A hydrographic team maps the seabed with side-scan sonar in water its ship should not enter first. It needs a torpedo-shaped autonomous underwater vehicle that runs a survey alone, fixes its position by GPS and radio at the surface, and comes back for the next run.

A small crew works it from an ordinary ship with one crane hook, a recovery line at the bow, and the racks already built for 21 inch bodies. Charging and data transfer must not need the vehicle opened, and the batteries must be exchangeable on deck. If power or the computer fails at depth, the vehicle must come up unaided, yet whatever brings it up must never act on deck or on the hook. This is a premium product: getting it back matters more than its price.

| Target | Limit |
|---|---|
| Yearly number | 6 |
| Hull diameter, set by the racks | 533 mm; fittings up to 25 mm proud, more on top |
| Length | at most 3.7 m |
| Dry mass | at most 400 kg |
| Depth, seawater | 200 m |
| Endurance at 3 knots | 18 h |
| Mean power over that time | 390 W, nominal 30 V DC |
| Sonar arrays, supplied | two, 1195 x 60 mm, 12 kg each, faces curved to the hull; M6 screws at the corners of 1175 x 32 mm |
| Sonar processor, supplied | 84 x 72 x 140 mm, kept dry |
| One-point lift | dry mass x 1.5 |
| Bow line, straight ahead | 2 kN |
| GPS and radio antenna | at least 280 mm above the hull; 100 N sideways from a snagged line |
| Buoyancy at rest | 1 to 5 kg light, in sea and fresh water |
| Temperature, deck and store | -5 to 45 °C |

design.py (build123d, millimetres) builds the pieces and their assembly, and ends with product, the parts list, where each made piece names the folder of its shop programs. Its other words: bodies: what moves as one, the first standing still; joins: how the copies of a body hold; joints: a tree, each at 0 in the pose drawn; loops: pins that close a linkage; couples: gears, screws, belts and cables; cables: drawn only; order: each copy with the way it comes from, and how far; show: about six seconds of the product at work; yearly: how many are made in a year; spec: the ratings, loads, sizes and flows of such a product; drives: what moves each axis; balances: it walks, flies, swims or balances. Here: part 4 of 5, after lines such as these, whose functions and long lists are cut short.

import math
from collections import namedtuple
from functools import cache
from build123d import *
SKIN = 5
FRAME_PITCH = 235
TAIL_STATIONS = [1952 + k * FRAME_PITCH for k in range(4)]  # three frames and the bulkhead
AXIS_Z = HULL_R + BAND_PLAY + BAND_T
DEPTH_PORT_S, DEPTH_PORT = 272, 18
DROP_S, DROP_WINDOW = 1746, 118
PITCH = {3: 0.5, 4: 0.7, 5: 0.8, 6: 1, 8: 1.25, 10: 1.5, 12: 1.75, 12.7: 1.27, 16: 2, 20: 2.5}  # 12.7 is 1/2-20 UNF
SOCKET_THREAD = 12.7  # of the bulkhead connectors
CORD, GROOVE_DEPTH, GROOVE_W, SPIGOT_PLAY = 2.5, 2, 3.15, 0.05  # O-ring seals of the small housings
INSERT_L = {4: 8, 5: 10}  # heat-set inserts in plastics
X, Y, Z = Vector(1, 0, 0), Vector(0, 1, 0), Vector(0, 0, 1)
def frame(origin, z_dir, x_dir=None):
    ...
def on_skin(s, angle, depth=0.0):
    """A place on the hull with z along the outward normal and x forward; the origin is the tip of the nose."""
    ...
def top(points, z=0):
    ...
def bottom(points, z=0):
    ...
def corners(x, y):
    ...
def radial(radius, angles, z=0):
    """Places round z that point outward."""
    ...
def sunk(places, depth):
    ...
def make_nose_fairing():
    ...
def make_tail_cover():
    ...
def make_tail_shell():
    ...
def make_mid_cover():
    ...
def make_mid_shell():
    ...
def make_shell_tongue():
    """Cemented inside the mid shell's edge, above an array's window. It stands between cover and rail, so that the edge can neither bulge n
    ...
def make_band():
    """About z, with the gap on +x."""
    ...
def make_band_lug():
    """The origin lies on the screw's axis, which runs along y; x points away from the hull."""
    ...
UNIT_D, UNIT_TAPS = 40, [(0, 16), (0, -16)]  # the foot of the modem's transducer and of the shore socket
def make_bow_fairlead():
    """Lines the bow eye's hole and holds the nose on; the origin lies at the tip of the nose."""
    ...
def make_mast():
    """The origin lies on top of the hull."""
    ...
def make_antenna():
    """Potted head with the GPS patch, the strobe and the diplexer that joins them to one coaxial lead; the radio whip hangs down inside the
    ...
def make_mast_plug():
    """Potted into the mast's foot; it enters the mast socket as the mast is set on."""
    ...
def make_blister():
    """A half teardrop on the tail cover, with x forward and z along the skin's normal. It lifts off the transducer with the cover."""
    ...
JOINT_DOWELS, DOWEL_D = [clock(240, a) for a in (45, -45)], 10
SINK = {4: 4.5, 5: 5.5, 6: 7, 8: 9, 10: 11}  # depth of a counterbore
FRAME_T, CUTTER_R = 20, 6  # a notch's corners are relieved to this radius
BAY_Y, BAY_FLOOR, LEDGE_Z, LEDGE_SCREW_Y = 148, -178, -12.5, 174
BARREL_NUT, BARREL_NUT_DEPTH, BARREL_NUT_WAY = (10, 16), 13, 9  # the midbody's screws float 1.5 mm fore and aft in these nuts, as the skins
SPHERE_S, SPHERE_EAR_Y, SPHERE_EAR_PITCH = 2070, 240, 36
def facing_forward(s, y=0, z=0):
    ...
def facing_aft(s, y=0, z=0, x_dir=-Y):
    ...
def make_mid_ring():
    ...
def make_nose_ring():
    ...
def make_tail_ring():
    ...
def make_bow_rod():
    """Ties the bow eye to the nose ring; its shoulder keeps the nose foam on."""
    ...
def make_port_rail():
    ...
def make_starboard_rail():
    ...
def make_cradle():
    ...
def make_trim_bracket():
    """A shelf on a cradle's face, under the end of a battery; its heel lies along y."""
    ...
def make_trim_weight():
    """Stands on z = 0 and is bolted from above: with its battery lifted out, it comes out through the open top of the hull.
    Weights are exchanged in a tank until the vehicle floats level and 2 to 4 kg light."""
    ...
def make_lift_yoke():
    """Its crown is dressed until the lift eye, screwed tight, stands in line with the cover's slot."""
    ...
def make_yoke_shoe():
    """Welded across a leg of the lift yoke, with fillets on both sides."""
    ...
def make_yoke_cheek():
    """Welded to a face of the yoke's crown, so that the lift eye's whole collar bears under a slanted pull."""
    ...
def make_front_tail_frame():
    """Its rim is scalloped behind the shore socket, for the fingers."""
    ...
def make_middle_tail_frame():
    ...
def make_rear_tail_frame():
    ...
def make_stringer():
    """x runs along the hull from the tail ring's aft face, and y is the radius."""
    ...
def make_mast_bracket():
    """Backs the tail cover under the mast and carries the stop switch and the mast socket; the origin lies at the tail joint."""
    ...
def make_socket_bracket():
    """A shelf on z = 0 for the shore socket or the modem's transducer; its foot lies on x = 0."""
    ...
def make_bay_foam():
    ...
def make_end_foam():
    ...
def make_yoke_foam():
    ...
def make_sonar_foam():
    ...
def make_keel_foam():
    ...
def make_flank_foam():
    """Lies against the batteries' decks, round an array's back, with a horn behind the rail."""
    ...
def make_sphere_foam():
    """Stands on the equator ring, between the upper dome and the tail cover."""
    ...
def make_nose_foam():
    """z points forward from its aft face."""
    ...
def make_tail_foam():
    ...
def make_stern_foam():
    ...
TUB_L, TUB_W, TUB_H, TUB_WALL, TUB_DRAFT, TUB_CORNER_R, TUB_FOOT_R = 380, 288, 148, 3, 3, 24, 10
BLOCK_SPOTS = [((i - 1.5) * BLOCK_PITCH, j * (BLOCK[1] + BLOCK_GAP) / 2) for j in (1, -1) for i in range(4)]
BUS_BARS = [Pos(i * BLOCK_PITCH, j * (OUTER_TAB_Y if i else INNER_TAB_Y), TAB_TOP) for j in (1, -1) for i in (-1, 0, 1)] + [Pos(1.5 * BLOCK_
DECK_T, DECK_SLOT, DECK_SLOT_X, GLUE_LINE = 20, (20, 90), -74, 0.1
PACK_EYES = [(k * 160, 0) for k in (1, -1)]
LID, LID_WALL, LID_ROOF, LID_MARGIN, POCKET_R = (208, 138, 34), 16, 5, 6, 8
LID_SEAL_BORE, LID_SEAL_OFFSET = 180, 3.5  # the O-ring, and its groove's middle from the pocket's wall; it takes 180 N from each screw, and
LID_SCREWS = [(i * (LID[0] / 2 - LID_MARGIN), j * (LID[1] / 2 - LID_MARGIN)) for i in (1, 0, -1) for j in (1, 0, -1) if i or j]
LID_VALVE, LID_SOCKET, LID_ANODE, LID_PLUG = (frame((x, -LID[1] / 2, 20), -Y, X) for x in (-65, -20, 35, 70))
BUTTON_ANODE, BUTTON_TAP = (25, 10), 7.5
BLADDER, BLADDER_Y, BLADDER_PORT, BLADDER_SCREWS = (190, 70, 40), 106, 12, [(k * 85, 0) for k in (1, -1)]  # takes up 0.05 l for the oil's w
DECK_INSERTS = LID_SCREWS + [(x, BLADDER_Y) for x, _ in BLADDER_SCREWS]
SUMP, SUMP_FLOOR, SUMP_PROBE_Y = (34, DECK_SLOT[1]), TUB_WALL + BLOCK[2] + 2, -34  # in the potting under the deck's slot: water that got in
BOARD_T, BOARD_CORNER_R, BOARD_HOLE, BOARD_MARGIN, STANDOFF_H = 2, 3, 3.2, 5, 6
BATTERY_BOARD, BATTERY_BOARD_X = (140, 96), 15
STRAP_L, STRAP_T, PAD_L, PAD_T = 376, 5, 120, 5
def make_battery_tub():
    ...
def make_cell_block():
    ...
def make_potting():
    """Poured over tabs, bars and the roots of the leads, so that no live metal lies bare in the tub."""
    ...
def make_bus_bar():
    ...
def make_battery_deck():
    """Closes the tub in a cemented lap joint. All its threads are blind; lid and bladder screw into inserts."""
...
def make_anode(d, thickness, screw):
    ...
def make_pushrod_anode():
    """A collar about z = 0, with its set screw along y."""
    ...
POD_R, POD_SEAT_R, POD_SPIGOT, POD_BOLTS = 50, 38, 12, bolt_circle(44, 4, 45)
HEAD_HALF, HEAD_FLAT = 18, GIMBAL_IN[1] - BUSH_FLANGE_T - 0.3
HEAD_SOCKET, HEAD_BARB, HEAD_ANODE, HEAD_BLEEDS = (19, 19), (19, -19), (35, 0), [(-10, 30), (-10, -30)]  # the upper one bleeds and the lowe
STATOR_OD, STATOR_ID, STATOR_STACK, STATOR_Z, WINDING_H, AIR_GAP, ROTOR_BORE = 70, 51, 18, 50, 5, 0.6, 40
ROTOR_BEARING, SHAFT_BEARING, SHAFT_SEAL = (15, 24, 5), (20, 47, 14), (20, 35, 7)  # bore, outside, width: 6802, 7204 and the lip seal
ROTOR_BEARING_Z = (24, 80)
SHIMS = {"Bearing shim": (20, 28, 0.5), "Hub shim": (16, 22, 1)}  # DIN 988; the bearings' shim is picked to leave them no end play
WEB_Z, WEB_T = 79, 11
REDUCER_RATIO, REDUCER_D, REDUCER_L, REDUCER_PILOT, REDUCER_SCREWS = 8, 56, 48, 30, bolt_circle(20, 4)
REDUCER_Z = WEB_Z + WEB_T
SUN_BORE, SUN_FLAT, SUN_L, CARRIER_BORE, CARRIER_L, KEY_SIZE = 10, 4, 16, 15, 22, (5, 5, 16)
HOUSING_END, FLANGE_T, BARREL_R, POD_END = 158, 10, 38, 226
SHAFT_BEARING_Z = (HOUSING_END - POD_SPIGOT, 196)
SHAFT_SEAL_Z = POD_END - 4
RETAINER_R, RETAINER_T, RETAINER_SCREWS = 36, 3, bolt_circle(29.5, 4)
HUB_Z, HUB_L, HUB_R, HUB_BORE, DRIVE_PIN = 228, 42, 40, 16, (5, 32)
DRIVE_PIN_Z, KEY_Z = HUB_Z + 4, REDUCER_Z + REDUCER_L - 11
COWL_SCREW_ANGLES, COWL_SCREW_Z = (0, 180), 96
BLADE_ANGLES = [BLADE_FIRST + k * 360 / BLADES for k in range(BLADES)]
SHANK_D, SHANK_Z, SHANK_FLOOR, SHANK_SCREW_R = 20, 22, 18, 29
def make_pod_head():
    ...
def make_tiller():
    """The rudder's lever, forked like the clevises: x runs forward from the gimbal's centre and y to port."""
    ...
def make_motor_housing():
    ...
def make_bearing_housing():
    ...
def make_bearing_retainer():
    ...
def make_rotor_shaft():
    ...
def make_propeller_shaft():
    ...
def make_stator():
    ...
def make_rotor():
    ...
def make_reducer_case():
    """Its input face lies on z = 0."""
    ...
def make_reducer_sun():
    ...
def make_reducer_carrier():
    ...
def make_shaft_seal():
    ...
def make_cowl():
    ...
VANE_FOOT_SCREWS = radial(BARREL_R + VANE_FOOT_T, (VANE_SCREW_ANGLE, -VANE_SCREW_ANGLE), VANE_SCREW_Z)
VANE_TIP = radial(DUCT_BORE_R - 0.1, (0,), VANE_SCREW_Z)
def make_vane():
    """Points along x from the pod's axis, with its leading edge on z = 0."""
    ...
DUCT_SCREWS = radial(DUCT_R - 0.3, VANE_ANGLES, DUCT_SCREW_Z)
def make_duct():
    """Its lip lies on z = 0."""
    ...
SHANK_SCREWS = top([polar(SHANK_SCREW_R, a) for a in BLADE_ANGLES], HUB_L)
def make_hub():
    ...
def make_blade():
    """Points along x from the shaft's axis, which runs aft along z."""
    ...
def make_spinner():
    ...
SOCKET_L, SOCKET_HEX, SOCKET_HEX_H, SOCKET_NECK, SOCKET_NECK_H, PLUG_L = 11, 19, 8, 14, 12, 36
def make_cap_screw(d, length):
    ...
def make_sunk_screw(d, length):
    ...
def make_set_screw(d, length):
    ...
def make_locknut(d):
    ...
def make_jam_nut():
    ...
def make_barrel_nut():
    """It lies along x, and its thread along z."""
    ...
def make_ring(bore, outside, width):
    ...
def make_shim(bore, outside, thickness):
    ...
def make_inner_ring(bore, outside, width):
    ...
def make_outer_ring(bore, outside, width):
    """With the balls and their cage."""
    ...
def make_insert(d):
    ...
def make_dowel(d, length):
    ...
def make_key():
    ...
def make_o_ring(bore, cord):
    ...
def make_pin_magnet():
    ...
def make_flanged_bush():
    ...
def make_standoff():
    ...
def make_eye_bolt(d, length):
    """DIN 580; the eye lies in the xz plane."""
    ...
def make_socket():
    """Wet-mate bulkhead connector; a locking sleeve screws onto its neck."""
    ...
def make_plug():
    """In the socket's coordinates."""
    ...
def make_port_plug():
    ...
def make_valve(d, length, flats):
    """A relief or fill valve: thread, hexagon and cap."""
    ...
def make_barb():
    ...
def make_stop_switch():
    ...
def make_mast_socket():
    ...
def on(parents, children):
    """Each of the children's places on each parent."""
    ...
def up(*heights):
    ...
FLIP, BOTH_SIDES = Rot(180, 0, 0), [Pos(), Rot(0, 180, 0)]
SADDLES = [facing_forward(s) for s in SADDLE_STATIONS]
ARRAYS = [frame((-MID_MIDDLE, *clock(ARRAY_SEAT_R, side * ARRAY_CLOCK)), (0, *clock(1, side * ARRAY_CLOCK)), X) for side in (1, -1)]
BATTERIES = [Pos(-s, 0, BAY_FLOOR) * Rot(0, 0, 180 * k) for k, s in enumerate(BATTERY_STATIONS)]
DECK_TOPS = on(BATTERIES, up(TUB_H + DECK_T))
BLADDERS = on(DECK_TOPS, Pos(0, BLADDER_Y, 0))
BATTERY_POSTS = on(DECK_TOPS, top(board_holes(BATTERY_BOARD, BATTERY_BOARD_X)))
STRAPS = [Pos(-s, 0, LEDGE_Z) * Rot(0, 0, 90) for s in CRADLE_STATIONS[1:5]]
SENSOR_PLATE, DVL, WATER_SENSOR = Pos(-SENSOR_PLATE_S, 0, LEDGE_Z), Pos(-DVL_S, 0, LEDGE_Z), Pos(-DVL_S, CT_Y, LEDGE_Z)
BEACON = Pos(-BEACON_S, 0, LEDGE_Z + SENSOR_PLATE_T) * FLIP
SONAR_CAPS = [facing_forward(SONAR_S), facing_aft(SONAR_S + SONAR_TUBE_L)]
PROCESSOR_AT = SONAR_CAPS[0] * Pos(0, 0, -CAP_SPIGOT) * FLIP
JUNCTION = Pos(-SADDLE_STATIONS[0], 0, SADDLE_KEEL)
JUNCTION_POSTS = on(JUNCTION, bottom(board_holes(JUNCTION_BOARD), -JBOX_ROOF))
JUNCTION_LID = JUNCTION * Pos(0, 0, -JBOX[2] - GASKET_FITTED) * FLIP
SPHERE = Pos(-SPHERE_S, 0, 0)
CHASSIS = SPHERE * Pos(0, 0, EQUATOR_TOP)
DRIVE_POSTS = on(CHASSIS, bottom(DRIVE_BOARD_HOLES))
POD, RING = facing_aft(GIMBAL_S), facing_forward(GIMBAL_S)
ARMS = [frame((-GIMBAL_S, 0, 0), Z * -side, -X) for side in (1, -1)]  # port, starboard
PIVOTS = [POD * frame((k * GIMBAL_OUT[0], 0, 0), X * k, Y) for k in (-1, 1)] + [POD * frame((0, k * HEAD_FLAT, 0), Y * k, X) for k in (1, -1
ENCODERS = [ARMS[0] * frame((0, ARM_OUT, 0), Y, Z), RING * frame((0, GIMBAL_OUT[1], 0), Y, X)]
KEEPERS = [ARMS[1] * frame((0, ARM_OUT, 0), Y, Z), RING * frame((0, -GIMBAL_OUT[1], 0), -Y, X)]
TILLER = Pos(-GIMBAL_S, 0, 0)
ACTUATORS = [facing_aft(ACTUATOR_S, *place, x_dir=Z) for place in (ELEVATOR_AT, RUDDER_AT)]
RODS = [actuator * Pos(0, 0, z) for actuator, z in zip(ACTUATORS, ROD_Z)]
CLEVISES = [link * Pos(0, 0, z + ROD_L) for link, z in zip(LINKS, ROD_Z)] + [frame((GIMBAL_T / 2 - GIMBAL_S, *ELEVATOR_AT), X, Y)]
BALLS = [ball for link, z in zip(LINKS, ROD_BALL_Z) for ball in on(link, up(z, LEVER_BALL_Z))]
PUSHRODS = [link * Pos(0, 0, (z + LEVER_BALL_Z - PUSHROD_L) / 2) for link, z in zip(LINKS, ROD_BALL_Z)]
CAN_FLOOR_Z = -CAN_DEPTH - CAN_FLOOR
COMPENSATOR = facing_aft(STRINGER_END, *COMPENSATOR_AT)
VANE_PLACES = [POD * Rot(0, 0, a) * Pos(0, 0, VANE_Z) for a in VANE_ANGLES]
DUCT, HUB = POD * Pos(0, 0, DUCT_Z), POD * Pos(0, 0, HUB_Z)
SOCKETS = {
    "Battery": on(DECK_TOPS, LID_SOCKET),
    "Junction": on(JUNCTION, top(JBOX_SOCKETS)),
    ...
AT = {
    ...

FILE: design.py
    "Sphere foam": on(facing_forward(TAIL_STATIONS[0] + FRAME_PITCH / 2), BOTH_SIDES),
    "Tail foam": on(facing_forward(TAIL_STATIONS[1] + FRAME_PITCH / 2), [Pos(), Rot(0, 0, 180)]),
    "Stern foam": on(facing_forward(TAIL_STATIONS[2] + FRAME_PITCH / 2), [Pos(), Rot(0, 0, 180)]),
    # Batteries
    "Battery tub": BATTERIES, "Potting": BATTERIES,
    "Cell block": on(BATTERIES, top(BLOCK_SPOTS, TUB_WALL)),
    "Bus bar": on(BATTERIES, BUS_BARS),
    "Battery deck": on(BATTERIES, up(TUB_H)),
    "Battery standoff": BATTERY_POSTS,
    "Battery board": on(DECK_TOPS, Pos(BATTERY_BOARD_X, 0, STANDOFF_H)),
    "Battery board screw": on(BATTERY_POSTS, up(STANDOFF_H + BOARD_T)),
    "Deck insert": on(DECK_TOPS, top(DECK_INSERTS)),
    "Battery O-ring": on(DECK_TOPS, up(GROOVE_DEPTH / 2)),
    "Battery lid": DECK_TOPS,
    "Battery lid screw": on(DECK_TOPS, top(LID_SCREWS, LID[2])),
    "Battery oil plug": on(DECK_TOPS, LID_PLUG),
    "Battery bladder": BLADDERS,
    "Bladder screw": on(BLADDERS, top(BLADDER_SCREWS, BLADDER[2])),
    "Battery eye": on(DECK_TOPS, top(PACK_EYES)),
    "Battery strap": STRAPS,
    "Strap pad": on(STRAPS, up(-PAD_T)),

    "Strap screw": on(STRAPS, top([(k * LEDGE_SCREW_Y, 0) for k in (1, -1)], STRAP_T)),
    # Sensors
    "Sensor plate": [SENSOR_PLATE],
    "Plate screw": on(SENSOR_PLATE, top([(0, k * LEDGE_SCREW_Y) for k in (1, -1)], SENSOR_PLATE_T)),
    "Doppler log": [DVL], "Water sensor": [WATER_SENSOR], "Beacon": [BEACON],
    "Log screw": on(DVL, top(DVL_TAPS, SENSOR_PLATE_T)),
    "Sensor screw": on([WATER_SENSOR, BEACON], up(SENSOR_PLATE_T)),
    "Depth sensor": [on_skin(DEPTH_PORT_S, 0, SKIN + 3)],
    "Sonar array": ARRAYS,
    "Array screw": on(ARRAYS, ARRAY_SCREWS),
    # Sonar housing, junction box and drop weight
    "Saddle": SADDLES[:1], "Release saddle": SADDLES[1:], "Saddle clamp": SADDLES,
    "Clamp screw": on(SADDLES, CLAMP_SEATS),
    "Hanger screw": on(SADDLES, HANGER_SEATS),
    "Sonar tube": [facing_aft(SONAR_S)], "Sonar front cap": SONAR_CAPS[:1], "Sonar rear cap": SONAR_CAPS[1:],
    "Sonar O-ring": on(SONAR_CAPS, up(-CAP_SPIGOT / 2)),
    "Sonar cap screw": on(SONAR_CAPS, top(SONAR_CAP_SCREWS, CAP_T)),
    "Sonar processor": [PROCESSOR_AT],
    "Processor screw": on(PROCESSOR_AT, top([(0, k * PROCESSOR_EAR_Y) for k in (1, -1)], PROCESSOR_EAR_T)),
    "Junction box": [JUNCTION],
    "Junction oil plug": on(JUNCTION, top([JBOX_FILLER])),
    "Depth switch": on(JUNCTION, DEPTH_SWITCH_AT),
    "Junction standoff": JUNCTION_POSTS,
    "Junction board": [JUNCTION * Pos(0, 0, -JBOX_ROOF - STANDOFF_H) * FLIP],
    "Junction board screw": on(JUNCTION_POSTS, up(STANDOFF_H + BOARD_T)),
    "Junction gasket": [JUNCTION * Pos(0, 0, -JBOX[2]) * FLIP],
    "Junction lid": [JUNCTION_LID],
    "Junction lid screw": on(JUNCTION_LID, top(JBOX_SCREWS, JBOX_LID_T)),
    "Release magnet": [Pos(-DROP_S, 0, SADDLE_KEEL)],
    "Drop weight": [Pos(-DROP_S, 0, SADDLE_KEEL - MAGNET_H)],
    "Safing pin": [frame((-DROP_S, SAFING_LEG[1], SAFING_Z), Y)],
    # Main electronics sphere
    "Equator ring": [SPHERE],
    "Dome": [SPHERE * side * Pos(0, 0, -EQUATOR_TOP - DOME_R) for side in (Pos(), FLIP)],
    "Dome O-ring": on(SPHERE, up(-DOME_GROOVE_Z, DOME_GROOVE_Z)),
    "Dome screw": on(SPHERE, [p for k in (-1, 1) for p in radial(DOME_R + DOME_T, [a + 30 for a in DOME_SCREW_ANGLES], k * DOME_SCREW_Z)]),
    "Ear screw": on(SPHERE, top(corners(SPHERE_EAR_PITCH / 2, SPHERE_EAR_Y), EQUATOR_H / 2)),
    "Chassis": [CHASSIS],
    "Chassis screw": on(CHASSIS, top(CHASSIS_SCREWS, CHASSIS_T)),
    "Computer": [CHASSIS * Pos(*COMPUTER_AT, CHASSIS_T)], "Attitude unit": [CHASSIS * Pos(*ATTITUDE_AT, CHASSIS_T)], "Radio set": [CHASSIS * Pos(*RADIO_AT, CHASSIS_T)],
    "Reserve battery": [CHASSIS * Pos(*RESERVE_AT, CHASSIS_T)],
    "Unit screw": on(CHASSIS, bottom(BOX_FEET)),
    "Drive standoff": DRIVE_POSTS,
    "Drive board": [CHASSIS * FLIP * Pos(0, 0, STANDOFF_H)],
    "Drive board screw": on(DRIVE_POSTS, up(STANDOFF_H + BOARD_T)),
    "Driver pad": [CHASSIS * FLIP * Pos(*DRIVER_PAD_AT, 0)],
    "Leak probe": [SPHERE * Pos(0, 0, LEAK_PROBE[1] + 0.05 - EQUATOR_TOP - DOME_R), *on(BATTERIES, Pos(DECK_SLOT_X, SUMP_PROBE_Y, SUMP_FLOOR + LEAK_PROBE[1]))],
    # Gimbal
    "Yoke arm": ARMS,
    "Arm dowel": on(ARMS, frame((ARM_ROOT - 12, ARM_DOWEL_Y, 0), X)),
    "Arm screw": on(ARMS, [frame((ARM_ROOT - FRAME_T + SINK[6], y, z), -X) for y, z in ARM_SCREWS]),
    "Gimbal ring": [RING],
    "Pivot bush": on(ARMS, frame((0, ARM_IN, 0), -Y)) + on(RING, [frame((0, k * GIMBAL_IN[1], 0), Y * -k) for k in (1, -1)]),
    "Pivot pin": PIVOTS,
    "Encoder magnet": on(PIVOTS[::2], up(PIN_JOURNAL_L - PIN_MAGNET[1])),
    "Encoder": ENCODERS,
    "Encoder screw": on(ENCODERS, top(ENCODER_EARS, ENCODER_EAR_T)),
    "Pin keeper": KEEPERS,
    "Keeper screw": on(KEEPERS, top(ENCODER_EARS[:1], KEEPER_T)),
    "Tiller": [TILLER],
    "Tiller screw": on(TILLER, [frame((HEAD_HALF + TILLER_FOOT_T, y, z), X) for y, z in TILLER_SCREWS]),
    "Tiller bolt": [BALLS[3] * frame((CLEVIS_W / 2, 0, 0), X)],
    "Tiller nut": [BALLS[3] * frame((-CLEVIS_W / 2, 0, 0), -X)],
    "Clevis": CLEVISES,
    "Clevis screw": on(CLEVISES, up(CLEVIS_FLOOR)),
    "Clevis bolt": on(CLEVISES, frame((CLEVIS_W / 2, 0, CLEVIS_PIN_Z), X)),
    "Clevis nut": on(CLEVISES, frame((-CLEVIS_W / 2, 0, CLEVIS_PIN_Z), -X)),
    "Rod end": [ball * side for ball, side in zip(BALLS, [FLIP, Pos()] * 2)],
    "Rod end ball": BALLS,
    "Pushrod": PUSHRODS, "Pushrod sleeve": PUSHRODS,
    "Shear pin": on(PUSHRODS, SHEAR_PIN_AT * Pos(0, 0, -SLEEVE_D)),
    "Pushrod anode": on(PUSHRODS, up(SHEAR_PIN_Z)),
    "Collar screw": on(PUSHRODS, radial(SLEEVE_D / 2 + COLLAR_SCREW[1], (90,), SHEAR_PIN_Z)),
    "Jam nut": on(PUSHRODS, [FLIP, Pos(0, 0, PUSHROD_L)]),
    # Actuators
    "Actuator can": ACTUATORS, "Motor plate": ACTUATORS, "Actuator nose": ACTUATORS, "Stepper": ACTUATORS, "Stepper spindle": ACTUATORS,
    "Stepper screw": on(ACTUATORS, top(STEPPER_SCREWS, MOTOR_PLATE_T - SINK[4])),
    "Key pin": on(ACTUATORS, Pos(*KEY_PIN_AT, 2)),
    "Actuator rod": RODS, "Spindle nut": RODS,
    "Head guide": on(RODS, up((ROD_HEAD_T - HEAD_GUIDE_L) / 2)),
    "Stop washer": on(RODS[1], up(ROD_HEAD_T)),
    "Nut screw": on(RODS, bottom(NUT_SCREWS, -NUT_T)),
    "Rod guide": on(ACTUATORS, up(CAVITY_END)),
    "Rod seal": on(ACTUATORS, Pos(0, 0, ROD_SEAL_Z) * FLIP),
    "Actuator O-ring": on(ACTUATORS, up(MOTOR_PLATE_T + NOSE_SPIGOT / 2)),
    "Can screw": on(ACTUATORS, top(CAN_SCREWS, NOSE_FACE - SINK[4])),
    "Can bolt": on(ACTUATORS, top(CAN_BOLTS, NOSE_FACE + FRAME_T)),
    "Compensator": [COMPENSATOR],
    "Compensator screw": on(COMPENSATOR, top(HANGERS, FRAME_T)),
    "Fill valve": on(COMPENSATOR, bottom([(0, 0)], -COMPENSATOR_L)),
    "Bleed screw": on(ACTUATORS, bottom([CAN_BLEED], CAN_FLOOR_Z)) + on(POD, bottom(HEAD_BLEEDS, -HEAD_HALF)),
    "Hose barb": on(ACTUATORS, bottom([CAN_BARB], CAN_FLOOR_Z)) + on(POD, bottom([HEAD_BARB], -HEAD_HALF)) + on(COMPENSATOR, bottom(COMPENSATOR_BARBS, -COMPENSATOR_L)),
    # Motor pod
    "Pod head": [POD], "Motor housing": [POD], "Bearing housing": [POD], "Rotor shaft": [POD], "Propeller shaft": [POD], "Cowl": [POD],
    "Pod O-ring": on(POD, up(HEAD_HALF + POD_SPIGOT / 2, HOUSING_END - POD_SPIGOT / 2)),
    "Head screw": on(POD, bottom(POD_BOLTS, SINK[4] - HEAD_HALF)),
    "Flange screw": on(POD, top(POD_BOLTS, HOUSING_END + FLANGE_T - SINK[4])),
    "Stator": on(POD, up(STATOR_Z)), "Rotor": on(POD, up(STATOR_Z)),
    "Rotor bearing inner": on(POD, up(*ROTOR_BEARING_Z)), "Rotor bearing outer": on(POD, up(*ROTOR_BEARING_Z)),
    "Reducer case": on(POD, up(REDUCER_Z)), "Reducer sun": on(POD, up(REDUCER_Z)), "Reducer carrier": on(POD, up(REDUCER_Z)),
    "Reducer screw": on(POD, bottom(REDUCER_SCREWS, WEB_Z)),
    "Shaft key": [POD * frame((CARRIER_BORE / 2 - 3, 0, KEY_Z), X, Z)],
    "Shaft bearing inner": on(POD, up(*SHAFT_BEARING_Z)), "Shaft bearing outer": on(POD, up(*SHAFT_BEARING_Z)),
    "Bearing shim": on(POD, up(SHAFT_BEARING_Z[1] - SHIMS["Bearing shim"][2])),
    "Bearing retainer": on(POD, up(SHAFT_BEARING_Z[0] - RETAINER_T)),
    "Retainer screw": on(POD, bottom(RETAINER_SCREWS, SHAFT_BEARING_Z[0] - RETAINER_T)),
    "Shaft seal": [POD * Pos(0, 0, SHAFT_SEAL_Z) * FLIP],
    "Cowl screw": on(POD, radial(POD_R + 10, COWL_SCREW_ANGLES, COWL_SCREW_Z)),
    # Duct and propeller
    "Vane": VANE_PLACES,
    "Vane screw": on(VANE_PLACES, VANE_FOOT_SCREWS),
    "Vane insert": on(VANE_PLACES, VANE_TIP),
    "Duct": [DUCT],
    "Duct screw": on(DUCT, DUCT_SCREWS),
    "Hub shim": on(HUB, up(-SHIMS["Hub shim"][2])),
    "Hub": [HUB],
    "Drive pin": [POD * frame((-DRIVE_PIN[1] / 2, 0, DRIVE_PIN_Z), X)],
    "Blade": [HUB * Pos(0, 0, SHANK_Z) * Rot(0, 0, a) for a in BLADE_ANGLES],
    "Blade screw": on(HUB, sunk(SHANK_SCREWS, SINK[5])),
    "Hub washer": on(HUB, up(HUB_L)), "Hub nut": on(HUB, up(HUB_L + WASHERS[12][2])), "Spinner": on(HUB, up(HUB_L)),
    # The housings' ports. Sphere and sonar housing are vented at their relief valves before a screw is undone
    "Relief valve": on(DECK_TOPS, LID_VALVE) + on(SPHERE, radial(EQUATOR_FLAT_R, [RELIEF_PORT])) + on(SONAR_CAPS[1], top([SONAR_RELIEF_PORT], CAP_T)),
    "Vacuum plug": on(SPHERE, radial(EQUATOR_FLAT_R, [VACUUM_PORT])) + on(SONAR_CAPS[1], top([SONAR_VACUUM_PORT], CAP_T)),
    **{f"{housing} {part}": places for housing, places in SOCKETS.items() for part in ("socket", "plug")},
}
RAISED = Pos(0, 0, AXIS_Z)
AT = {name: on(RAISED, places) for name, places in AT.items()}

# Screws in metal go in with thread locker; those in or through plastics, and the spinner, with a locking patch; those that take a locknut, with anti-seize.
CAP_SCREWS = {  # ISO 4762, A4 stainless: thread, length
    "Band screw": (6, 120), "Mast screw": (6, 35), "Blister screw": (5, 16), "Joint bolt": (8, 45), "Bow rod screw": (12, 50), "Rail bolt": (10, 35), "Rail screw": (8, 30), "Yoke screw": (10, 25),
    "Stringer screw": (6, 40), "Stringer front bolt": (8, 35), "Stringer rear bolt": (8, 40), "Bracket screw": (6, 35), "Trim bolt": (6, 50), "Anode screw": (8, 35),
    "Switch screw": (4, 12), "Shelf screw": (5, 20), "Foot screw": (4, 12), "Button screw": (5, 16), "Bladder screw": (5, 50),
    "Battery board screw": (3, 6), "Battery lid screw": (5, 45), "Strap screw": (8, 20), "Plate screw": (8, 20), "Log screw": (6, 16), "Sensor screw": (8, 20), "Array screw": (6, 25),
    "Clamp screw": (8, 45), "Hanger screw": (6, 30), "Sonar cap screw": (5, 25), "Processor screw": (5, 16), "Junction board screw": (3, 6), "Junction lid screw": (5, 30),
    "Ear screw": (6, 25), "Chassis screw": (4, 12), "Unit screw": (4, 10), "Drive board screw": (3, 6), "Arm screw": (6, 30), "Encoder screw": (3, 10), "Keeper screw": (3, 8), "Tiller screw": (5, 35),
    "Tiller bolt": (6, 40), "Clevis screw": (6, 25), "Clevis bolt": (6, 40), "Stepper screw": (4, 16), "Nut screw": (3, 10), "Can screw": (4, 16), "Can bolt": (5, 45),
    "Compensator screw": (6, 30), "Head screw": (4, 40), "Flange screw": (4, 16), "Reducer screw": (4, 20), "Retainer screw": (4, 10), "Blade screw": (5, 35)}
SUNK_SCREWS = {"Cover screw": (6, 25), "Shell screw": (6, 25), "Dome screw": (4, 16), "Vane screw": (4, 12), "Duct screw": (4, 25), "Trim bracket screw": (6, 25)}  # ISO 10642
LOCKNUTS = {"Band nut": 6, "Clevis nut": 6, "Tiller nut": 6, "Hub nut": 12}  # ISO 7040
DOWELS = {"Joint dowel": (DOWEL_D, 40), "Arm dowel": (ARM_DOWEL_D, 24), "Key pin": (KEY_PIN_D, KEY_PIN_L), "Drive pin": DRIVE_PIN}  # ISO 2338
O_RINGS = {"Sonar O-ring": (2 * (SONAR_SEAT_R - GROOVE_DEPTH), CORD), "Dome O-ring": (2 * DOME_GROOVE_R, DOME_CORD),
           "Actuator O-ring": (2 * (CAN_SEAT_R - GROOVE_DEPTH), CORD), "Pod O-ring": (2 * (POD_SEAT_R - GROOVE_DEPTH), CORD)}

if __name__ == "__main__":
    assembly = Compound(children=[
        *[place * make_nose_fairing() for place in AT["Nose fairing"]],  # Nose fairing
        *[place * make_mid_cover() for place in AT["Mid cover"]],  # Mid cover
        *[place * make_mid_shell() for place in AT["Mid shell"]],  # Mid shell
        *[place * make_tail_cover() for place in AT["Tail cover"]],  # Tail cover
        *[place * make_tail_shell() for place in AT["Tail shell"]],  # Tail shell
        *[place * make_sunk_screw(*SUNK_SCREWS["Cover screw"]) for place in AT["Cover screw"]],  # Cover screw
        *[place * make_sunk_screw(*SUNK_SCREWS["Shell screw"]) for place in AT["Shell screw"]],  # Shell screw
        *[place * make_shell_tongue() for place in AT["Shell tongue"]],  # Shell tongue
        *[place * make_barrel_nut() for place in AT["Barrel nut"]],  # Barrel nut
        *[place * make_band() for place in AT["Band"]],  # Band
        *[place * make_band_lug() for place in AT["Band lug"]],  # Band lug
        *[place * make_cap_screw(*CAP_SCREWS["Band screw"]) for place in AT["Band screw"]],  # Band screw
        *[place * make_locknut(LOCKNUTS["Band nut"]) for place in AT["Band nut"]],  # Band nut
        *[place * make_bow_fairlead() for place in AT["Bow fairlead"]],  # Bow fairlead
        *[place * make_eye_bolt(12, 30) for place in AT["Bow eye"]],  # Bow eye
        *[place * make_eye_bolt(20, 30) for place in AT["Lift eye"]],  # Lift eye
        *[place * make_mast() for place in AT["Mast"]],  # Mast
        *[place * make_ring(*WASHERS[6]) for place in AT["Mast washer"]],  # Mast washer
        *[place * make_cap_screw(*CAP_SCREWS["Mast screw"]) for place in AT["Mast screw"]],  # Mast screw
        *[place * make_antenna() for place in AT["Antenna"]],  # Antenna
        *[place * make_mast_plug() for place in AT["Mast plug"]],  # Mast plug
        *[place * make_mast_socket() for place in AT["Mast socket"]],  # Mast socket
        *[place * make_stop_switch() for place in AT["Stop switch"]],  # Stop switch
        *[place * make_cap_screw(*CAP_SCREWS["Switch screw"]) for place in AT["Switch screw"]],  # Switch screw
        *[place * make_blister() for place in AT["Blister"]],  # Blister
        *[place * make_cap_screw(*CAP_SCREWS["Blister screw"]) for place in AT["Blister screw"]],  # Blister screw
        *[place * make_insert(5) for place in AT["Blister insert"]],  # Blister insert
        *[place * make_modem_transducer() for place in AT["Modem transducer"]],  # Modem transducer
        *[place * make_shore_socket() for place in AT["Shore socket"]],  # Shore socket
        *[place * make_socket_bracket() for place in AT["Socket bracket"]],  # Socket bracket
        *[place * make_cap_screw(*CAP_SCREWS["Shelf screw"]) for place in AT["Shelf screw"]],  # Shelf screw
        *[place * make_cap_screw(*CAP_SCREWS["Foot screw"]) for place in AT["Foot screw"]],  # Foot screw
        *[place * make_nose_ring() for place in AT["Nose ring"]],  # Nose ring
        *[place * make_mid_ring() for place in AT["Mid ring"]],  # Mid ring
        *[place * make_tail_ring() for place in AT["Tail ring"]],  # Tail ring
        *[place * make_dowel(*DOWELS["Joint dowel"]) for place in AT["Joint dowel"]],  # Joint dowel
        *[place * make_cap_screw(*CAP_SCREWS["Joint bolt"]) for place in AT["Joint bolt"]],  # Joint bolt
        *[place * make_bow_rod() for place in AT["Bow rod"]],  # Bow rod
        *[place * make_cap_screw(*CAP_SCREWS["Bow rod screw"]) for place in AT["Bow rod screw"]],  # Bow rod screw
        *[place * make_port_rail() for place in AT["Port rail"]],  # Port rail
        *[place * make_starboard_rail() for place in AT["Starboard rail"]],  # Starboard rail
        *[place * make_cap_screw(*CAP_SCREWS["Rail bolt"]) for place in AT["Rail bolt"]],  # Rail bolt
        *[place * make_cap_screw(*CAP_SCREWS["Rail screw"]) for place in AT["Rail screw"]],  # Rail screw
        *[place * make_cap_screw(*CAP_SCREWS["Yoke screw"]) for place in AT["Yoke screw"]],  # Yoke screw
        *[place * make_cradle() for place in AT["Cradle"]],  # Cradle
        *[place * make_lift_yoke() for place in AT["Lift yoke"]],  # Lift yoke
        *[place * make_yoke_shoe() for place in AT["Yoke shoe"]],  # Yoke shoe
        *[place * make_yoke_cheek() for place in AT["Yoke cheek"]],  # Yoke cheek
        *[place * make_front_tail_frame() for place in AT["Front tail frame"]],  # Front tail frame
        *[place * make_middle_tail_frame() for place in AT["Middle tail frame"]],  # Middle tail frame
        *[place * make_rear_tail_frame() for place in AT["Rear tail frame"]],  # Rear tail frame
        *[place * make_bulkhead() for place in AT["Bulkhead"]],  # Bulkhead
        *[place * make_stringer() for place in AT["Stringer"]],  # Stringer
        *[place * make_cap_screw(*CAP_SCREWS["Stringer screw"]) for place in AT["Stringer screw"]],  # Stringer screw
        *[place * make_cap_screw(*CAP_SCREWS["Stringer front bolt"]) for place in AT["Stringer front bolt"]],  # Stringer front bolt
        *[place * make_cap_screw(*CAP_SCREWS["Stringer rear bolt"]) for place in AT["Stringer rear bolt"]],  # Stringer rear bolt
        *[place * make_mast_bracket() for place in AT["Mast bracket"]],  # Mast bracket
        *[place * make_cap_screw(*CAP_SCREWS["Bracket screw"]) for place in AT["Bracket screw"]],  # Bracket screw
        *[place * make_trim_bracket() for place in AT["Trim bracket"]],  # Trim bracket
        *[place * make_sunk_screw(*SUNK_SCREWS["Trim bracket screw"]) for place in AT["Trim bracket screw"]],  # Trim bracket screw
        *[place * make_trim_weight() for place in AT["Trim weight"]],  # Trim weight
        *[place * make_cap_screw(*CAP_SCREWS["Trim bolt"]) for place in AT["Trim bolt"]],  # Trim bolt
        *[place * make_cable_grommet() for place in AT["Cable grommet"]],  # Cable grommet
        *[place * make_anode(ANODE_D, ANODE_T, 8) for place in AT["Anode"]],  # Anode
        *[place * make_cap_screw(*CAP_SCREWS["Anode screw"]) for place in AT["Anode screw"]],  # Anode screw
        *[place * make_anode(*BUTTON_ANODE, 5) for place in AT["Button anode"]],  # Button anode
        *[place * make_cap_screw(*CAP_SCREWS["Button screw"]) for place in AT["Button screw"]],  # Button screw
        *[place * make_nose_foam() for place in AT["Nose foam"]],  # Nose foam
        *[place * make_bay_foam() for place in AT["Bay foam"]],  # Bay foam
        *[place * make_end_foam() for place in AT["End foam"]],  # End foam
        *[place * make_yoke_foam() for place in AT["Yoke foam"]],  # Yoke foam
        *[place * make_sonar_foam() for place in AT["Sonar foam"]],  # Sonar foam
        *[place * make_keel_foam() for place in AT["Keel foam"]],  # Keel foam
        *[place * make_flank_foam() for place in AT["Flank foam"]],  # Flank foam
        *[place * make_sphere_foam() for place in AT["Sphere foam"]],  # Sphere foam
        *[place * make_tail_foam() for place in AT["Tail foam"]],  # Tail foam
        *[place * make_stern_foam() for place in AT["Stern foam"]],  # Stern foam
        *[place * make_battery_tub() for place in AT["Battery tub"]],  # Battery tub
        *[place * make_potting() for place in AT["Potting"]],  # Potting
        *[place * make_cell_block() for place in AT["Cell block"]],  # Cell block
        *[place * make_bus_bar() for place in AT["Bus bar"]],  # Bus bar
        *[place * make_battery_deck() for place in AT["Battery deck"]],  # Battery deck
        *[place * make_standoff() for place in AT["Battery standoff"]],  # Battery standoff
        *[place * make_battery_board() for place in AT["Battery board"]],  # Battery board
        *[place * make_cap_screw(*CAP_SCREWS["Battery board screw"]) for place in AT["Battery board screw"]],  # Battery board screw
        *[place * make_insert(5) for place in AT["Deck insert"]],  # Deck insert
        *[place * make_battery_o_ring() for place in AT["Battery O-ring"]],  # Battery O-ring
        *[place * make_battery_lid() for place in AT["Battery lid"]],  # Battery lid
        *[place * make_cap_screw(*CAP_SCREWS["Battery lid screw"]) for place in AT["Battery lid screw"]],  # Battery lid screw
        *[place * make_port_plug() for place in AT["Battery oil plug"]],  # Battery oil plug
        *[place * make_valve(SOCKET_THREAD, SOCKET_L, SOCKET_HEX) for place in AT["Relief valve"]],  # Relief valve
        *[place * make_battery_bladder() for place in AT["Battery bladder"]],  # Battery bladder
        *[place * make_cap_screw(*CAP_SCREWS["Bladder screw"]) for place in AT["Bladder screw"]],  # Bladder screw
        *[place * make_eye_bolt(6, 13) for place in AT["Battery eye"]],  # Battery eye
        *[place * make_battery_strap() for place in AT["Battery strap"]],  # Battery strap
        *[place * make_strap_pad() for place in AT["Strap pad"]],  # Strap pad
        *[place * make_cap_screw(*CAP_SCREWS["Strap screw"]) for place in AT["Strap screw"]],  # Strap screw
        *[place * make_sensor_plate() for place in AT["Sensor plate"]],  # Sensor plate
        *[place * make_cap_screw(*CAP_SCREWS["Plate screw"]) for place in AT["Plate screw"]],  # Plate screw
        *[place * make_doppler_log() for place in AT["Doppler log"]],  # Doppler log
        *[place * make_water_sensor() for place in AT["Water sensor"]],  # Water sensor
        *[place * make_beacon() for place in AT["Beacon"]],  # Beacon
        *[place * make_cap_screw(*CAP_SCREWS["Log screw"]) for place in AT["Log screw"]],  # Log screw
        *[place * make_cap_screw(*CAP_SCREWS["Sensor screw"]) for place in AT["Sensor screw"]],  # Sensor screw
        *[place * make_depth_sensor() for place in AT["Depth sensor"]],  # Depth sensor
        *[place * make_sonar_array() for place in AT["Sonar array"]],  # Sonar array
        *[place * make_cap_screw(*CAP_SCREWS["Array screw"]) for place in AT["Array screw"]],  # Array screw
        *[place * make_saddle() for place in AT["Saddle"]],  # Saddle
        *[place * make_release_saddle() for place in AT["Release saddle"]],  # Release saddle
        *[place * make_saddle_clamp() for place in AT["Saddle clamp"]],  # Saddle clamp
        *[place * make_cap_screw(*CAP_SCREWS["Clamp screw"]) for place in AT["Clamp screw"]],  # Clamp screw
        *[place * make_cap_screw(*CAP_SCREWS["Hanger screw"]) for place in AT["Hanger screw"]],  # Hanger screw
        *[place * make_sonar_tube() for place in AT["Sonar tube"]],  # Sonar tube
        *[place * make_sonar_front_cap() for place in AT["Sonar front cap"]],  # Sonar front cap
        *[place * make_sonar_rear_cap() for place in AT["Sonar rear cap"]],  # Sonar rear cap
        *[place * make_o_ring(*O_RINGS["Sonar O-ring"]) for place in AT["Sonar O-ring"]],  # Sonar O-ring
        *[place * make_cap_screw(*CAP_SCREWS["Sonar cap screw"]) for place in AT["Sonar cap screw"]],  # Sonar cap screw

        *[place * make_sonar_processor() for place in AT["Sonar processor"]],  # Sonar processor
        *[place * make_cap_screw(*CAP_SCREWS["Processor screw"]) for place in AT["Processor screw"]],  # Processor screw
        *[place * make_junction_box() for place in AT["Junction box"]],  # Junction box
        *[place * make_port_plug() for place in AT["Junction oil plug"]],  # Junction oil plug
        *[place * make_depth_switch() for place in AT["Depth switch"]],  # Depth switch
        *[place * make_standoff() for place in AT["Junction standoff"]],  # Junction standoff
        *[place * make_junction_board() for place in AT["Junction board"]],  # Junction board
        *[place * make_cap_screw(*CAP_SCREWS["Junction board screw"]) for place in AT["Junction board screw"]],  # Junction board screw
        *[place * make_junction_gasket() for place in AT["Junction gasket"]],  # Junction gasket
        *[place * make_junction_lid() for place in AT["Junction lid"]],  # Junction lid
        *[place * make_cap_screw(*CAP_SCREWS["Junction lid screw"]) for place in AT["Junction lid screw"]],  # Junction lid screw
        *[place * make_release_magnet() for place in AT["Release magnet"]],  # Release magnet
        *[place * make_drop_weight() for place in AT["Drop weight"]],  # Drop weight
        *[place * make_safing_pin() for place in AT["Safing pin"]],  # Safing pin
        *[place * make_equator_ring() for place in AT["Equator ring"]],  # Equator ring
        *[place * make_dome() for place in AT["Dome"]],  # Dome
        *[place * make_o_ring(*O_RINGS["Dome O-ring"]) for place in AT["Dome O-ring"]],  # Dome O-ring
        *[place * make_sunk_screw(*SUNK_SCREWS["Dome screw"]) for place in AT["Dome screw"]],  # Dome screw
        *[place * make_port_plug() for place in AT["Vacuum plug"]],  # Vacuum plug
        *[place * make_cap_screw(*CAP_SCREWS["Ear screw"]) for place in AT["Ear screw"]],  # Ear screw
        *[place * make_chassis() for place in AT["Chassis"]],  # Chassis
        *[place * make_cap_screw(*CAP_SCREWS["Chassis screw"]) for place in AT["Chassis screw"]],  # Chassis screw
        *[place * make_computer() for place in AT["Computer"]],  # Computer
        *[place * make_attitude_unit() for place in AT["Attitude unit"]],  # Attitude unit
        *[place * make_radio_set() for place in AT["Radio set"]],  # Radio set
        *[place * make_reserve_battery() for place in AT["Reserve battery"]],  # Reserve battery
        *[place * make_cap_screw(*CAP_SCREWS["Unit screw"]) for place in AT["Unit screw"]],  # Unit screw
        *[place * make_standoff() for place in AT["Drive standoff"]],  # Drive standoff
        *[place * make_drive_board() for place in AT["Drive board"]],  # Drive board
        *[place * make_cap_screw(*CAP_SCREWS["Drive board screw"]) for place in AT["Drive board screw"]],  # Drive board screw
        *[place * make_driver_pad() for place in AT["Driver pad"]],  # Driver pad
        *[place * make_leak_probe() for place in AT["Leak probe"]],  # Leak probe
        *[place * make_yoke_arm() for place in AT["Yoke arm"]],  # Yoke arm
        *[place * make_dowel(*DOWELS["Arm dowel"]) for place in AT["Arm dowel"]],  # Arm dowel
        *[place * make_cap_screw(*CAP_SCREWS["Arm screw"]) for place in AT["Arm screw"]],  # Arm screw
        *[place * make_gimbal_ring() for place in AT["Gimbal ring"]],  # Gimbal ring
        *[place * make_flanged_bush() for place in AT["Pivot bush"]],  # Pivot bush
        *[place * make_pivot_pin() for place in AT["Pivot pin"]],  # Pivot pin
        *[place * make_pin_magnet() for place in AT["Encoder magnet"]],  # Encoder magnet
        *[place * make_encoder() for place in AT["Encoder"]],  # Encoder
        *[place * make_cap_screw(*CAP_SCREWS["Encoder screw"]) for place in AT["Encoder screw"]],  # Encoder screw
        *[place * make_pin_keeper() for place in AT["Pin keeper"]],  # Pin keeper
        *[place * make_cap_screw(*CAP_SCREWS["Keeper screw"]) for place in AT["Keeper screw"]],  # Keeper screw
        *[place * make_tiller() for place in AT["Tiller"]],  # Tiller
        *[place * make_cap_screw(*CAP_SCREWS["Tiller screw"]) for place in AT["Tiller screw"]],  # Tiller screw
        *[place * make_cap_screw(*CAP_SCREWS["Tiller bolt"]) for place in AT["Tiller bolt"]],  # Tiller bolt
        *[place * make_locknut(LOCKNUTS["Tiller nut"]) for place in AT["Tiller nut"]],  # Tiller nut
        *[place * make_clevis() for place in AT["Clevis"]],  # Clevis
        *[place * make_cap_screw(*CAP_SCREWS["Clevis screw"]) for place in AT["Clevis screw"]],  # Clevis screw
        *[place * make_cap_screw(*CAP_SCREWS["Clevis bolt"]) for place in AT["Clevis bolt"]],  # Clevis bolt
        *[place * make_locknut(LOCKNUTS["Clevis nut"]) for place in AT["Clevis nut"]],  # Clevis nut
        *[place * make_rod_end() for place in AT["Rod end"]],  # Rod end
        *[place * make_rod_end_ball() for place in AT["Rod end ball"]],  # Rod end ball
        *[place * make_pushrod() for place in AT["Pushrod"]],  # Pushrod
        *[place * make_pushrod_sleeve() for place in AT["Pushrod sleeve"]],  # Pushrod sleeve
        *[place * make_dowel(*SHEAR_PIN) for place in AT["Shear pin"]],  # Shear pin
        *[place * make_pushrod_anode() for place in AT["Pushrod anode"]],  # Pushrod anode
        *[place * make_set_screw(*COLLAR_SCREW) for place in AT["Collar screw"]],  # Collar screw
        *[place * make_jam_nut() for place in AT["Jam nut"]],  # Jam nut
        *[place * make_actuator_can() for place in AT["Actuator can"]],  # Actuator can
        *[place * make_motor_plate() for place in AT["Motor plate"]],  # Motor plate
        *[place * make_actuator_nose() for place in AT["Actuator nose"]],  # Actuator nose
        *[place * make_stepper() for place in AT["Stepper"]],  # Stepper
        *[place * make_stepper_screw() for place in AT["Stepper spindle"]],  # Stepper spindle
        *[place * make_cap_screw(*CAP_SCREWS["Stepper screw"]) for place in AT["Stepper screw"]],  # Stepper screw
        *[place * make_dowel(*DOWELS["Key pin"]) for place in AT["Key pin"]],  # Key pin
        *[place * make_actuator_rod() for place in AT["Actuator rod"]],  # Actuator rod
        *[place * make_head_guide() for place in AT["Head guide"]],  # Head guide
        *[place * make_stop_washer() for place in AT["Stop washer"]],  # Stop washer
        *[place * make_stepper_nut() for place in AT["Spindle nut"]],  # Spindle nut
        *[place * make_cap_screw(*CAP_SCREWS["Nut screw"]) for place in AT["Nut screw"]],  # Nut screw
        *[place * make_rod_guide() for place in AT["Rod guide"]],  # Rod guide
        *[place * make_rod_seal() for place in AT["Rod seal"]],  # Rod seal
        *[place * make_o_ring(*O_RINGS["Actuator O-ring"]) for place in AT["Actuator O-ring"]],  # Actuator O-ring
        *[place * make_cap_screw(*CAP_SCREWS["Can screw"]) for place in AT["Can screw"]],  # Can screw
        *[place * make_cap_screw(*CAP_SCREWS["Can bolt"]) for place in AT["Can bolt"]],  # Can bolt
        *[place * make_compensator() for place in AT["Compensator"]],  # Compensator
        *[place * make_cap_screw(*CAP_SCREWS["Compensator screw"]) for place in AT["Compensator screw"]],  # Compensator screw
        *[place * make_valve(8, 8, 13) for place in AT["Fill valve"]],  # Fill valve
        *[place * make_cap_screw(5, 8) for place in AT["Bleed screw"]],  # Bleed screw
        *[place * make_barb() for place in AT["Hose barb"]],  # Hose barb
        *[place * make_pod_head() for place in AT["Pod head"]],  # Pod head
        *[place * make_motor_housing() for place in AT["Motor housing"]],  # Motor housing
        *[place * make_bearing_housing() for place in AT["Bearing housing"]],  # Bearing housing
        *[place * make_rotor_shaft() for place in AT["Rotor shaft"]],  # Rotor shaft
        *[place * make_propeller_shaft() for place in AT["Propeller shaft"]],  # Propeller shaft
        *[place * make_cowl() for place in AT["Cowl"]],  # Cowl
        *[place * make_o_ring(*O_RINGS["Pod O-ring"]) for place in AT["Pod O-ring"]],  # Pod O-ring
        *[place * make_cap_screw(*CAP_SCREWS["Head screw"]) for place in AT["Head screw"]],  # Head screw
        *[place * make_cap_screw(*CAP_SCREWS["Flange screw"]) for place in AT["Flange screw"]],  # Flange screw
        *[place * make_stator() for place in AT["Stator"]],  # Stator
        *[place * make_rotor() for place in AT["Rotor"]],  # Rotor
        *[place * make_inner_ring(*ROTOR_BEARING) for place in AT["Rotor bearing inner"]],  # Rotor bearing inner
        *[place * make_outer_ring(*ROTOR_BEARING) for place in AT["Rotor bearing outer"]],  # Rotor bearing outer
        *[place * make_reducer_case() for place in AT["Reducer case"]],  # Reducer case
        *[place * make_reducer_sun() for place in AT["Reducer sun"]],  # Reducer sun
        *[place * make_reducer_carrier() for place in AT["Reducer carrier"]],  # Reducer carrier
        *[place * make_cap_screw(*CAP_SCREWS["Reducer screw"]) for place in AT["Reducer screw"]],  # Reducer screw
        *[place * make_key() for place in AT["Shaft key"]],  # Shaft key
        *[place * make_inner_ring(*SHAFT_BEARING) for place in AT["Shaft bearing inner"]],  # Shaft bearing inner
        *[place * make_outer_ring(*SHAFT_BEARING) for place in AT["Shaft bearing outer"]],  # Shaft bearing outer
        *[place * make_shim(*SHIMS["Bearing shim"]) for place in AT["Bearing shim"]],  # Bearing shim
        *[place * make_bearing_retainer() for place in AT["Bearing retainer"]],  # Bearing retainer
        *[place * make_cap_screw(*CAP_SCREWS["Retainer screw"]) for place in AT["Retainer screw"]],  # Retainer screw
        *[place * make_shaft_seal() for place in AT["Shaft seal"]],  # Shaft seal
        *[place * make_set_screw(6, 10) for place in AT["Cowl screw"]],  # Cowl screw
        *[place * make_vane() for place in AT["Vane"]],  # Vane
        *[place * make_sunk_screw(*SUNK_SCREWS["Vane screw"]) for place in AT["Vane screw"]],  # Vane screw
        *[place * make_insert(4) for place in AT["Vane insert"]],  # Vane insert
        *[place * make_duct() for place in AT["Duct"]],  # Duct
        *[place * make_sunk_screw(*SUNK_SCREWS["Duct screw"]) for place in AT["Duct screw"]],  # Duct screw
        *[place * make_shim(*SHIMS["Hub shim"]) for place in AT["Hub shim"]],  # Hub shim
        *[place * make_hub() for place in AT["Hub"]],  # Hub
        *[place * make_dowel(*DOWELS["Drive pin"]) for place in AT["Drive pin"]],  # Drive pin
        *[place * make_blade() for place in AT["Blade"]],  # Blade
        *[place * make_cap_screw(*CAP_SCREWS["Blade screw"]) for place in AT["Blade screw"]],  # Blade screw
        *[place * make_ring(*WASHERS[12]) for place in AT["Hub washer"]],  # Hub washer
        *[place * make_locknut(LOCKNUTS["Hub nut"]) for place in AT["Hub nut"]],  # Hub nut
        *[place * make_spinner() for place in AT["Spinner"]],  # Spinner
        *[place * make_socket() for place in AT["Battery socket"]],  # Battery socket
        *[place * make_plug() for place in AT["Battery plug"]],  # Battery plug
        *[place * make_socket() for place in AT["Junction socket"]],  # Junction socket
        *[place * make_plug() for place in AT["Junction plug"]],  # Junction plug
        *[place * make_socket() for place in AT["Sonar socket"]],  # Sonar socket
        *[place * make_plug() for place in AT["Sonar plug"]],  # Sonar plug
        *[place * make_socket() for place in AT["Sphere socket"]],  # Sphere socket
        *[place * make_plug() for place in AT["Sphere plug"]],  # Sphere plug
        *[place * make_socket() for place in AT["Coaxial socket"]],  # Coaxial socket
        *[place * make_plug() for place in AT["Coaxial plug"]],  # Coaxial plug
        *[place * make_socket() for place in AT["Actuator socket"]],  # Actuator socket
        *[place * make_plug() for place in AT["Actuator plug"]],  # Actuator plug
        *[place * make_socket() for place in AT["Pod socket"]],  # Pod socket
        *[place * make_plug() for place in AT["Pod plug"]],  # Pod plug
    ])


# ---- The product

def copies(*names, share=(0, 1)):
    """The copies of these pieces; share (k, n) takes the k-th of n equal lots of each."""
    k, lots = share
    return [f"{name}-{i + 1}" for name in names for i in range(k * len(AT[name]) // lots, (k + 1) * len(AT[name]) // lots)]


def xyz(vector):
    return [round(v, 4) + 0.0 for v in vector]


def place_of(copy):
    name, number = copy.rsplit("-", 1)
    return AT[name][int(number) - 1]


def spot(copy, *point):
    return xyz((place_of(copy) * Pos(*point)).position)


def heading(copy, way):
    return xyz((place_of(copy) * Pos(way)).position - place_of(copy).position)


def made(material, finish, *names):
    return {name: {"folder": name.lower().replace(" ", "_"), "material": material, "finish": finish} for name in names}


def bought(title, material, finish, grams, threads=()):
    return {"bought": title, "material": material, "finish": finish, "grams": grams, **({"threads": list(threads)} if threads else {})}


def thread(d, start, end, spots=((0, 0),), male=False, pitch=None):
    return [{"male": male, "d": d, "pitch": pitch or PITCH[d], "from": [x, y, start], "to": [x, y, end]} for x, y in spots]


def sleeve_thread(male):
    return thread(SOCKET_NECK, SOCKET_HEX_H, SOCKET_HEX_H + SOCKET_NECK_H, male=male, pitch=1)


ABS, ALU, STAINLESS, ACETAL = "ABS", "aluminium 6061-T6", "stainless steel 316", "acetal (POM)"
YELLOW, BLACK, ANODISED, BRIGHT, BLACKENED = "#f2c81e plastic", "black plastic", "dark grey anodised aluminium", "stainless steel", "blackened steel"
STEPPER = "lead screw stepper motor 23 x 76, Tr8 x 2, 72 long, 2.8 A, 1.9 N m, 890 N, 2 kN at rest, plug-in lead"
MOTOR = "frameless brushless motor 70 x 18, bore 40, 1.25 N m, parallel winding for 24 V: 16.4 A, 0.076 N m/A, 2400 rpm, Hall sensors"
REDUCER = "planetary reducer 56 x 48, 8:1, 16 N m, keyed hollow output"
ROD_END = "rod end M6, male, wide ball, bore 6, stainless, lined"
SOCKET_MALE = thread(SOCKET_THREAD, 0, -SOCKET_L, male=True)
CONNECTORS = {"Battery": "5 pins, 30 A", "Junction": "13 pins, 30 A and Ethernet", "Sonar": "8 pins, 5 A and Ethernet", "Sphere": "13 pins, 20 A and Ethernet", "Coaxial": "50 ohm coaxial, 3 GHz",
              "Actuator": "4 pins, 10 A", "Pod": "8 pins, 20 A"}  # each socket of a housing is keyed to a code of its own, so that only its plug enters

PIECES = {
    **made(ABS, YELLOW, "Nose fairing", "Mid cover", "Mid shell", "Tail cover", "Tail shell", "Shell tongue"),
    **made(ABS, BLACK, "Battery tub", "Battery deck"),
    **made(ALU, ANODISED, "Nose ring", "Mid ring", "Tail ring", "Bow rod", "Cradle", "Front tail frame", "Middle tail frame", "Rear tail frame", "Bulkhead",
           "Stringer", "Mast bracket", "Saddle", "Saddle clamp", "Battery lid", "Sensor plate", "Sonar tube", "Sonar front cap", "Sonar rear cap", "Equator ring", "Dome", "Yoke arm", "Gimbal ring", "Tiller", "Clevis",
           "Actuator can", "Actuator nose", "Pod head", "Motor housing", "Bearing housing", "Release saddle", "Socket bracket"),
    **made(ALU, "aluminium", "Chassis", "Motor plate", "Bearing retainer", "Stop washer"),
    **made(STAINLESS, BRIGHT, "Band", "Band lug", "Port rail", "Starboard rail", "Lift yoke", "Battery strap", "Pivot pin", "Pin keeper", "Pushrod", "Actuator rod", "Rotor shaft", "Propeller shaft",
           "Yoke shoe", "Yoke cheek", "Pushrod sleeve", "Trim bracket"),
    **made("PA12", BLACK, "Bow fairlead", "Mast", "Blister", "Vane", "Blade"),
    **made("HDPE", BLACK, "Duct"),
    **made(ACETAL, BLACK, "Junction box", "Junction lid", "Cowl", "Hub", "Spinner"),
    **made("foam", "#e3d7a8 plastic", "Nose foam", "Bay foam", "End foam", "Yoke foam", "Sonar foam", "Keel foam", "Tail foam", "Stern foam", "Flank foam", "Sphere foam"),
    **made("rubber NBR", "black rubber", "Strap pad", "Junction gasket"),
    **made("FR4", "green plastic", "Battery board", "Junction board", "Drive board"),
    **made("copper", "copper", "Bus bar"),
    **made("phosphor bronze", "bronze", "Rod guide", "Head guide"),
    **made("mild steel S235", "zinc steel", "Drop weight"),
    **made(STAINLESS, BRIGHT, "Trim weight"),  # as noble as its brackets and bolts, and not magnetic
    **{name: {"bought": f"ISO4762 M{d}x{length}", "material": STAINLESS, "finish": BRIGHT} for name, (d, length) in CAP_SCREWS.items()},
    **{name: {"bought": f"ISO10642 M{d}x{length}", "material": STAINLESS, "finish": BLACKENED} for name, (d, length) in SUNK_SCREWS.items()},
    **{name: {"bought": f"ISO7040 M{d}", "material": STAINLESS, "finish": BRIGHT} for name, d in LOCKNUTS.items()},
    **{name: {"bought": f"ISO2338 {d}x{length}", "material": STAINLESS, "finish": BRIGHT} for name, (d, length) in DOWELS.items()},
    **{name: {"bought": f"ORING {bore}x{cord}", "material": "rubber NBR"} for name, (bore, cord) in O_RINGS.items()},
    "Cowl screw": {"bought": "ISO4026 M6x10", "material": STAINLESS, "finish": BLACKENED},
    "Jam nut": {"bought": "ISO4035 M6", "material": STAINLESS, "finish": BRIGHT},
    "Hub washer": {"bought": "ISO7089 M12", "material": STAINLESS, "finish": BRIGHT},
    "Mast washer": {"bought": "ISO7089 M6", "material": STAINLESS, "finish": BLACKENED},
    "Barrel nut": bought("barrel nut M6, 10 x 16, slotted, stainless A4", STAINLESS, BRIGHT, 7, thread(6, -BARREL_NUT[0] / 2, BARREL_NUT[0] / 2)),
    "Shear pin": {"bought": "ISO2338 2x14", "material": "titanium grade 2", "finish": "titanium"},
    "Collar screw": {"bought": "ISO4026 M4x6", "material": STAINLESS, "finish": BRIGHT},
    "Safing pin": bought("detent pin 10 x 180 with knob, stainless", STAINLESS, BRIGHT, 180),
    "Bleed screw": bought("sealing screw M5 x 8 with an O-ring under its head, stainless A4", STAINLESS, BRIGHT, 2.5, thread(5, 0, -8, male=True)),
    "Fill valve": bought("oil filling nipple M8 with check valve and cap, stainless", STAINLESS, BRIGHT, 17, thread(8, 0, -8, male=True)),
    "Relief valve": bought("subsea relief valve 1/2-20 UNF, opens outward at 0.35 bar or by its pull cap, tight against 60 bar, stainless", STAINLESS, BRIGHT, 35, SOCKET_MALE),
    **{name: bought(f"shim ring {bore} x {outside} x {t}, stainless, DIN 988", STAINLESS, BRIGHT, round(0.006 * (outside ** 2 - bore ** 2) * t, 1)) for name, (bore, outside, t) in SHIMS.items()},
    "Cable grommet": bought("rubber sleeve grommet for a 64 mm hole, bore 48, 20 long", "rubber NBR", "black rubber", 37),
    **{name: {"bought": f"INSERT M{d}x{INSERT_L[d]}"} for name, d in (("Blister insert", 5), ("Vane insert", 4))},
    "Deck insert": {"bought": f"INSERT M5x{INSERT_L[5]}", "material": STAINLESS, "finish": BRIGHT},
    "Battery O-ring": bought(f"O-ring {LID_SEAL_BORE} x {CORD}, NBR 70", "rubber NBR", "black rubber", 3.5),
    "Encoder magnet": {"bought": "MAGNET 6x3"},
    **{f"Rotor bearing {ring}": {"bought": "BEARING 6802"} for ring in ("inner", "outer")},
    "Shaft bearing inner": bought("angular contact ball bearing 7204, 20 x 47 x 14", "bearing steel 100Cr6", "steel", 36),
    "Shaft bearing outer": bought("angular contact ball bearing 7204, 20 x 47 x 14", "bearing steel 100Cr6", "steel", 74),
    "Bow eye": bought("eye bolt DIN580 M12, long shank, 340 kg, stainless A4", STAINLESS, BLACKENED, 180, thread(12, 0, -30, male=True)),
    "Lift eye": bought("eye bolt DIN580 M20, 1200 kg straight, 860 kg at up to 45 degrees, stainless A4", STAINLESS, BRIGHT, 450, thread(20, 0, -30, male=True)),
    "Battery eye": bought("eye bolt M6, 75 kg, stainless A4", STAINLESS, BRIGHT, 45, thread(6, 0, -13, male=True)),
    "Antenna": bought("potted GPS and radio antenna with strobe and diplexer, 50 ohm, 12 V 2 W", "polyurethane", BLACK, 110),
    "Mast plug": bought("plug-in coaxial connector with O-rings, 50 ohm, for potting", STAINLESS, BRIGHT, 30),
    "Mast socket": bought("plug-in coaxial socket with flange and moulded lead, 50 ohm", "polyurethane", BLACK, 30),
    "Stop switch": bought("submersible rotary switch with flange and moulded lead, two poles, off - on - run, 36 V 2 A", ACETAL, BLACK, 35),
    "Shore socket": bought("subsea socket with pressure cap and moulded lead, 13 pins, 20 A and Ethernet", ACETAL, BLACK, 70, thread(4, 0, -10, UNIT_TAPS)),
    "Modem transducer": bought("acoustic modem transducer, 16 to 20 kHz", "polyurethane", BLACK, 170, thread(4, 0, -10, UNIT_TAPS)),
    "Anode": bought("zinc disc anode 50 x 20", "zinc", "zinc", 260),
    "Button anode": bought("zinc button anode 25 x 10", "zinc", "zinc", 32),
    "Pushrod anode": bought("zinc collar anode 28 x 12, bore 14, tapped M4", "zinc", "zinc", 36,
                            [{"male": False, "d": 4, "pitch": PITCH[4], "from": [0, SLEEVE_D / 2, 0], "to": [0, COLLAR_ANODE[0] / 2, 0]}]),
    "Battery bladder": bought("spring-loaded flat bladder compensator in a guard, 0.35 l, 0.1 bar, with O-ring spigot 12", ACETAL, BLACK, 560),  # with the oil in it
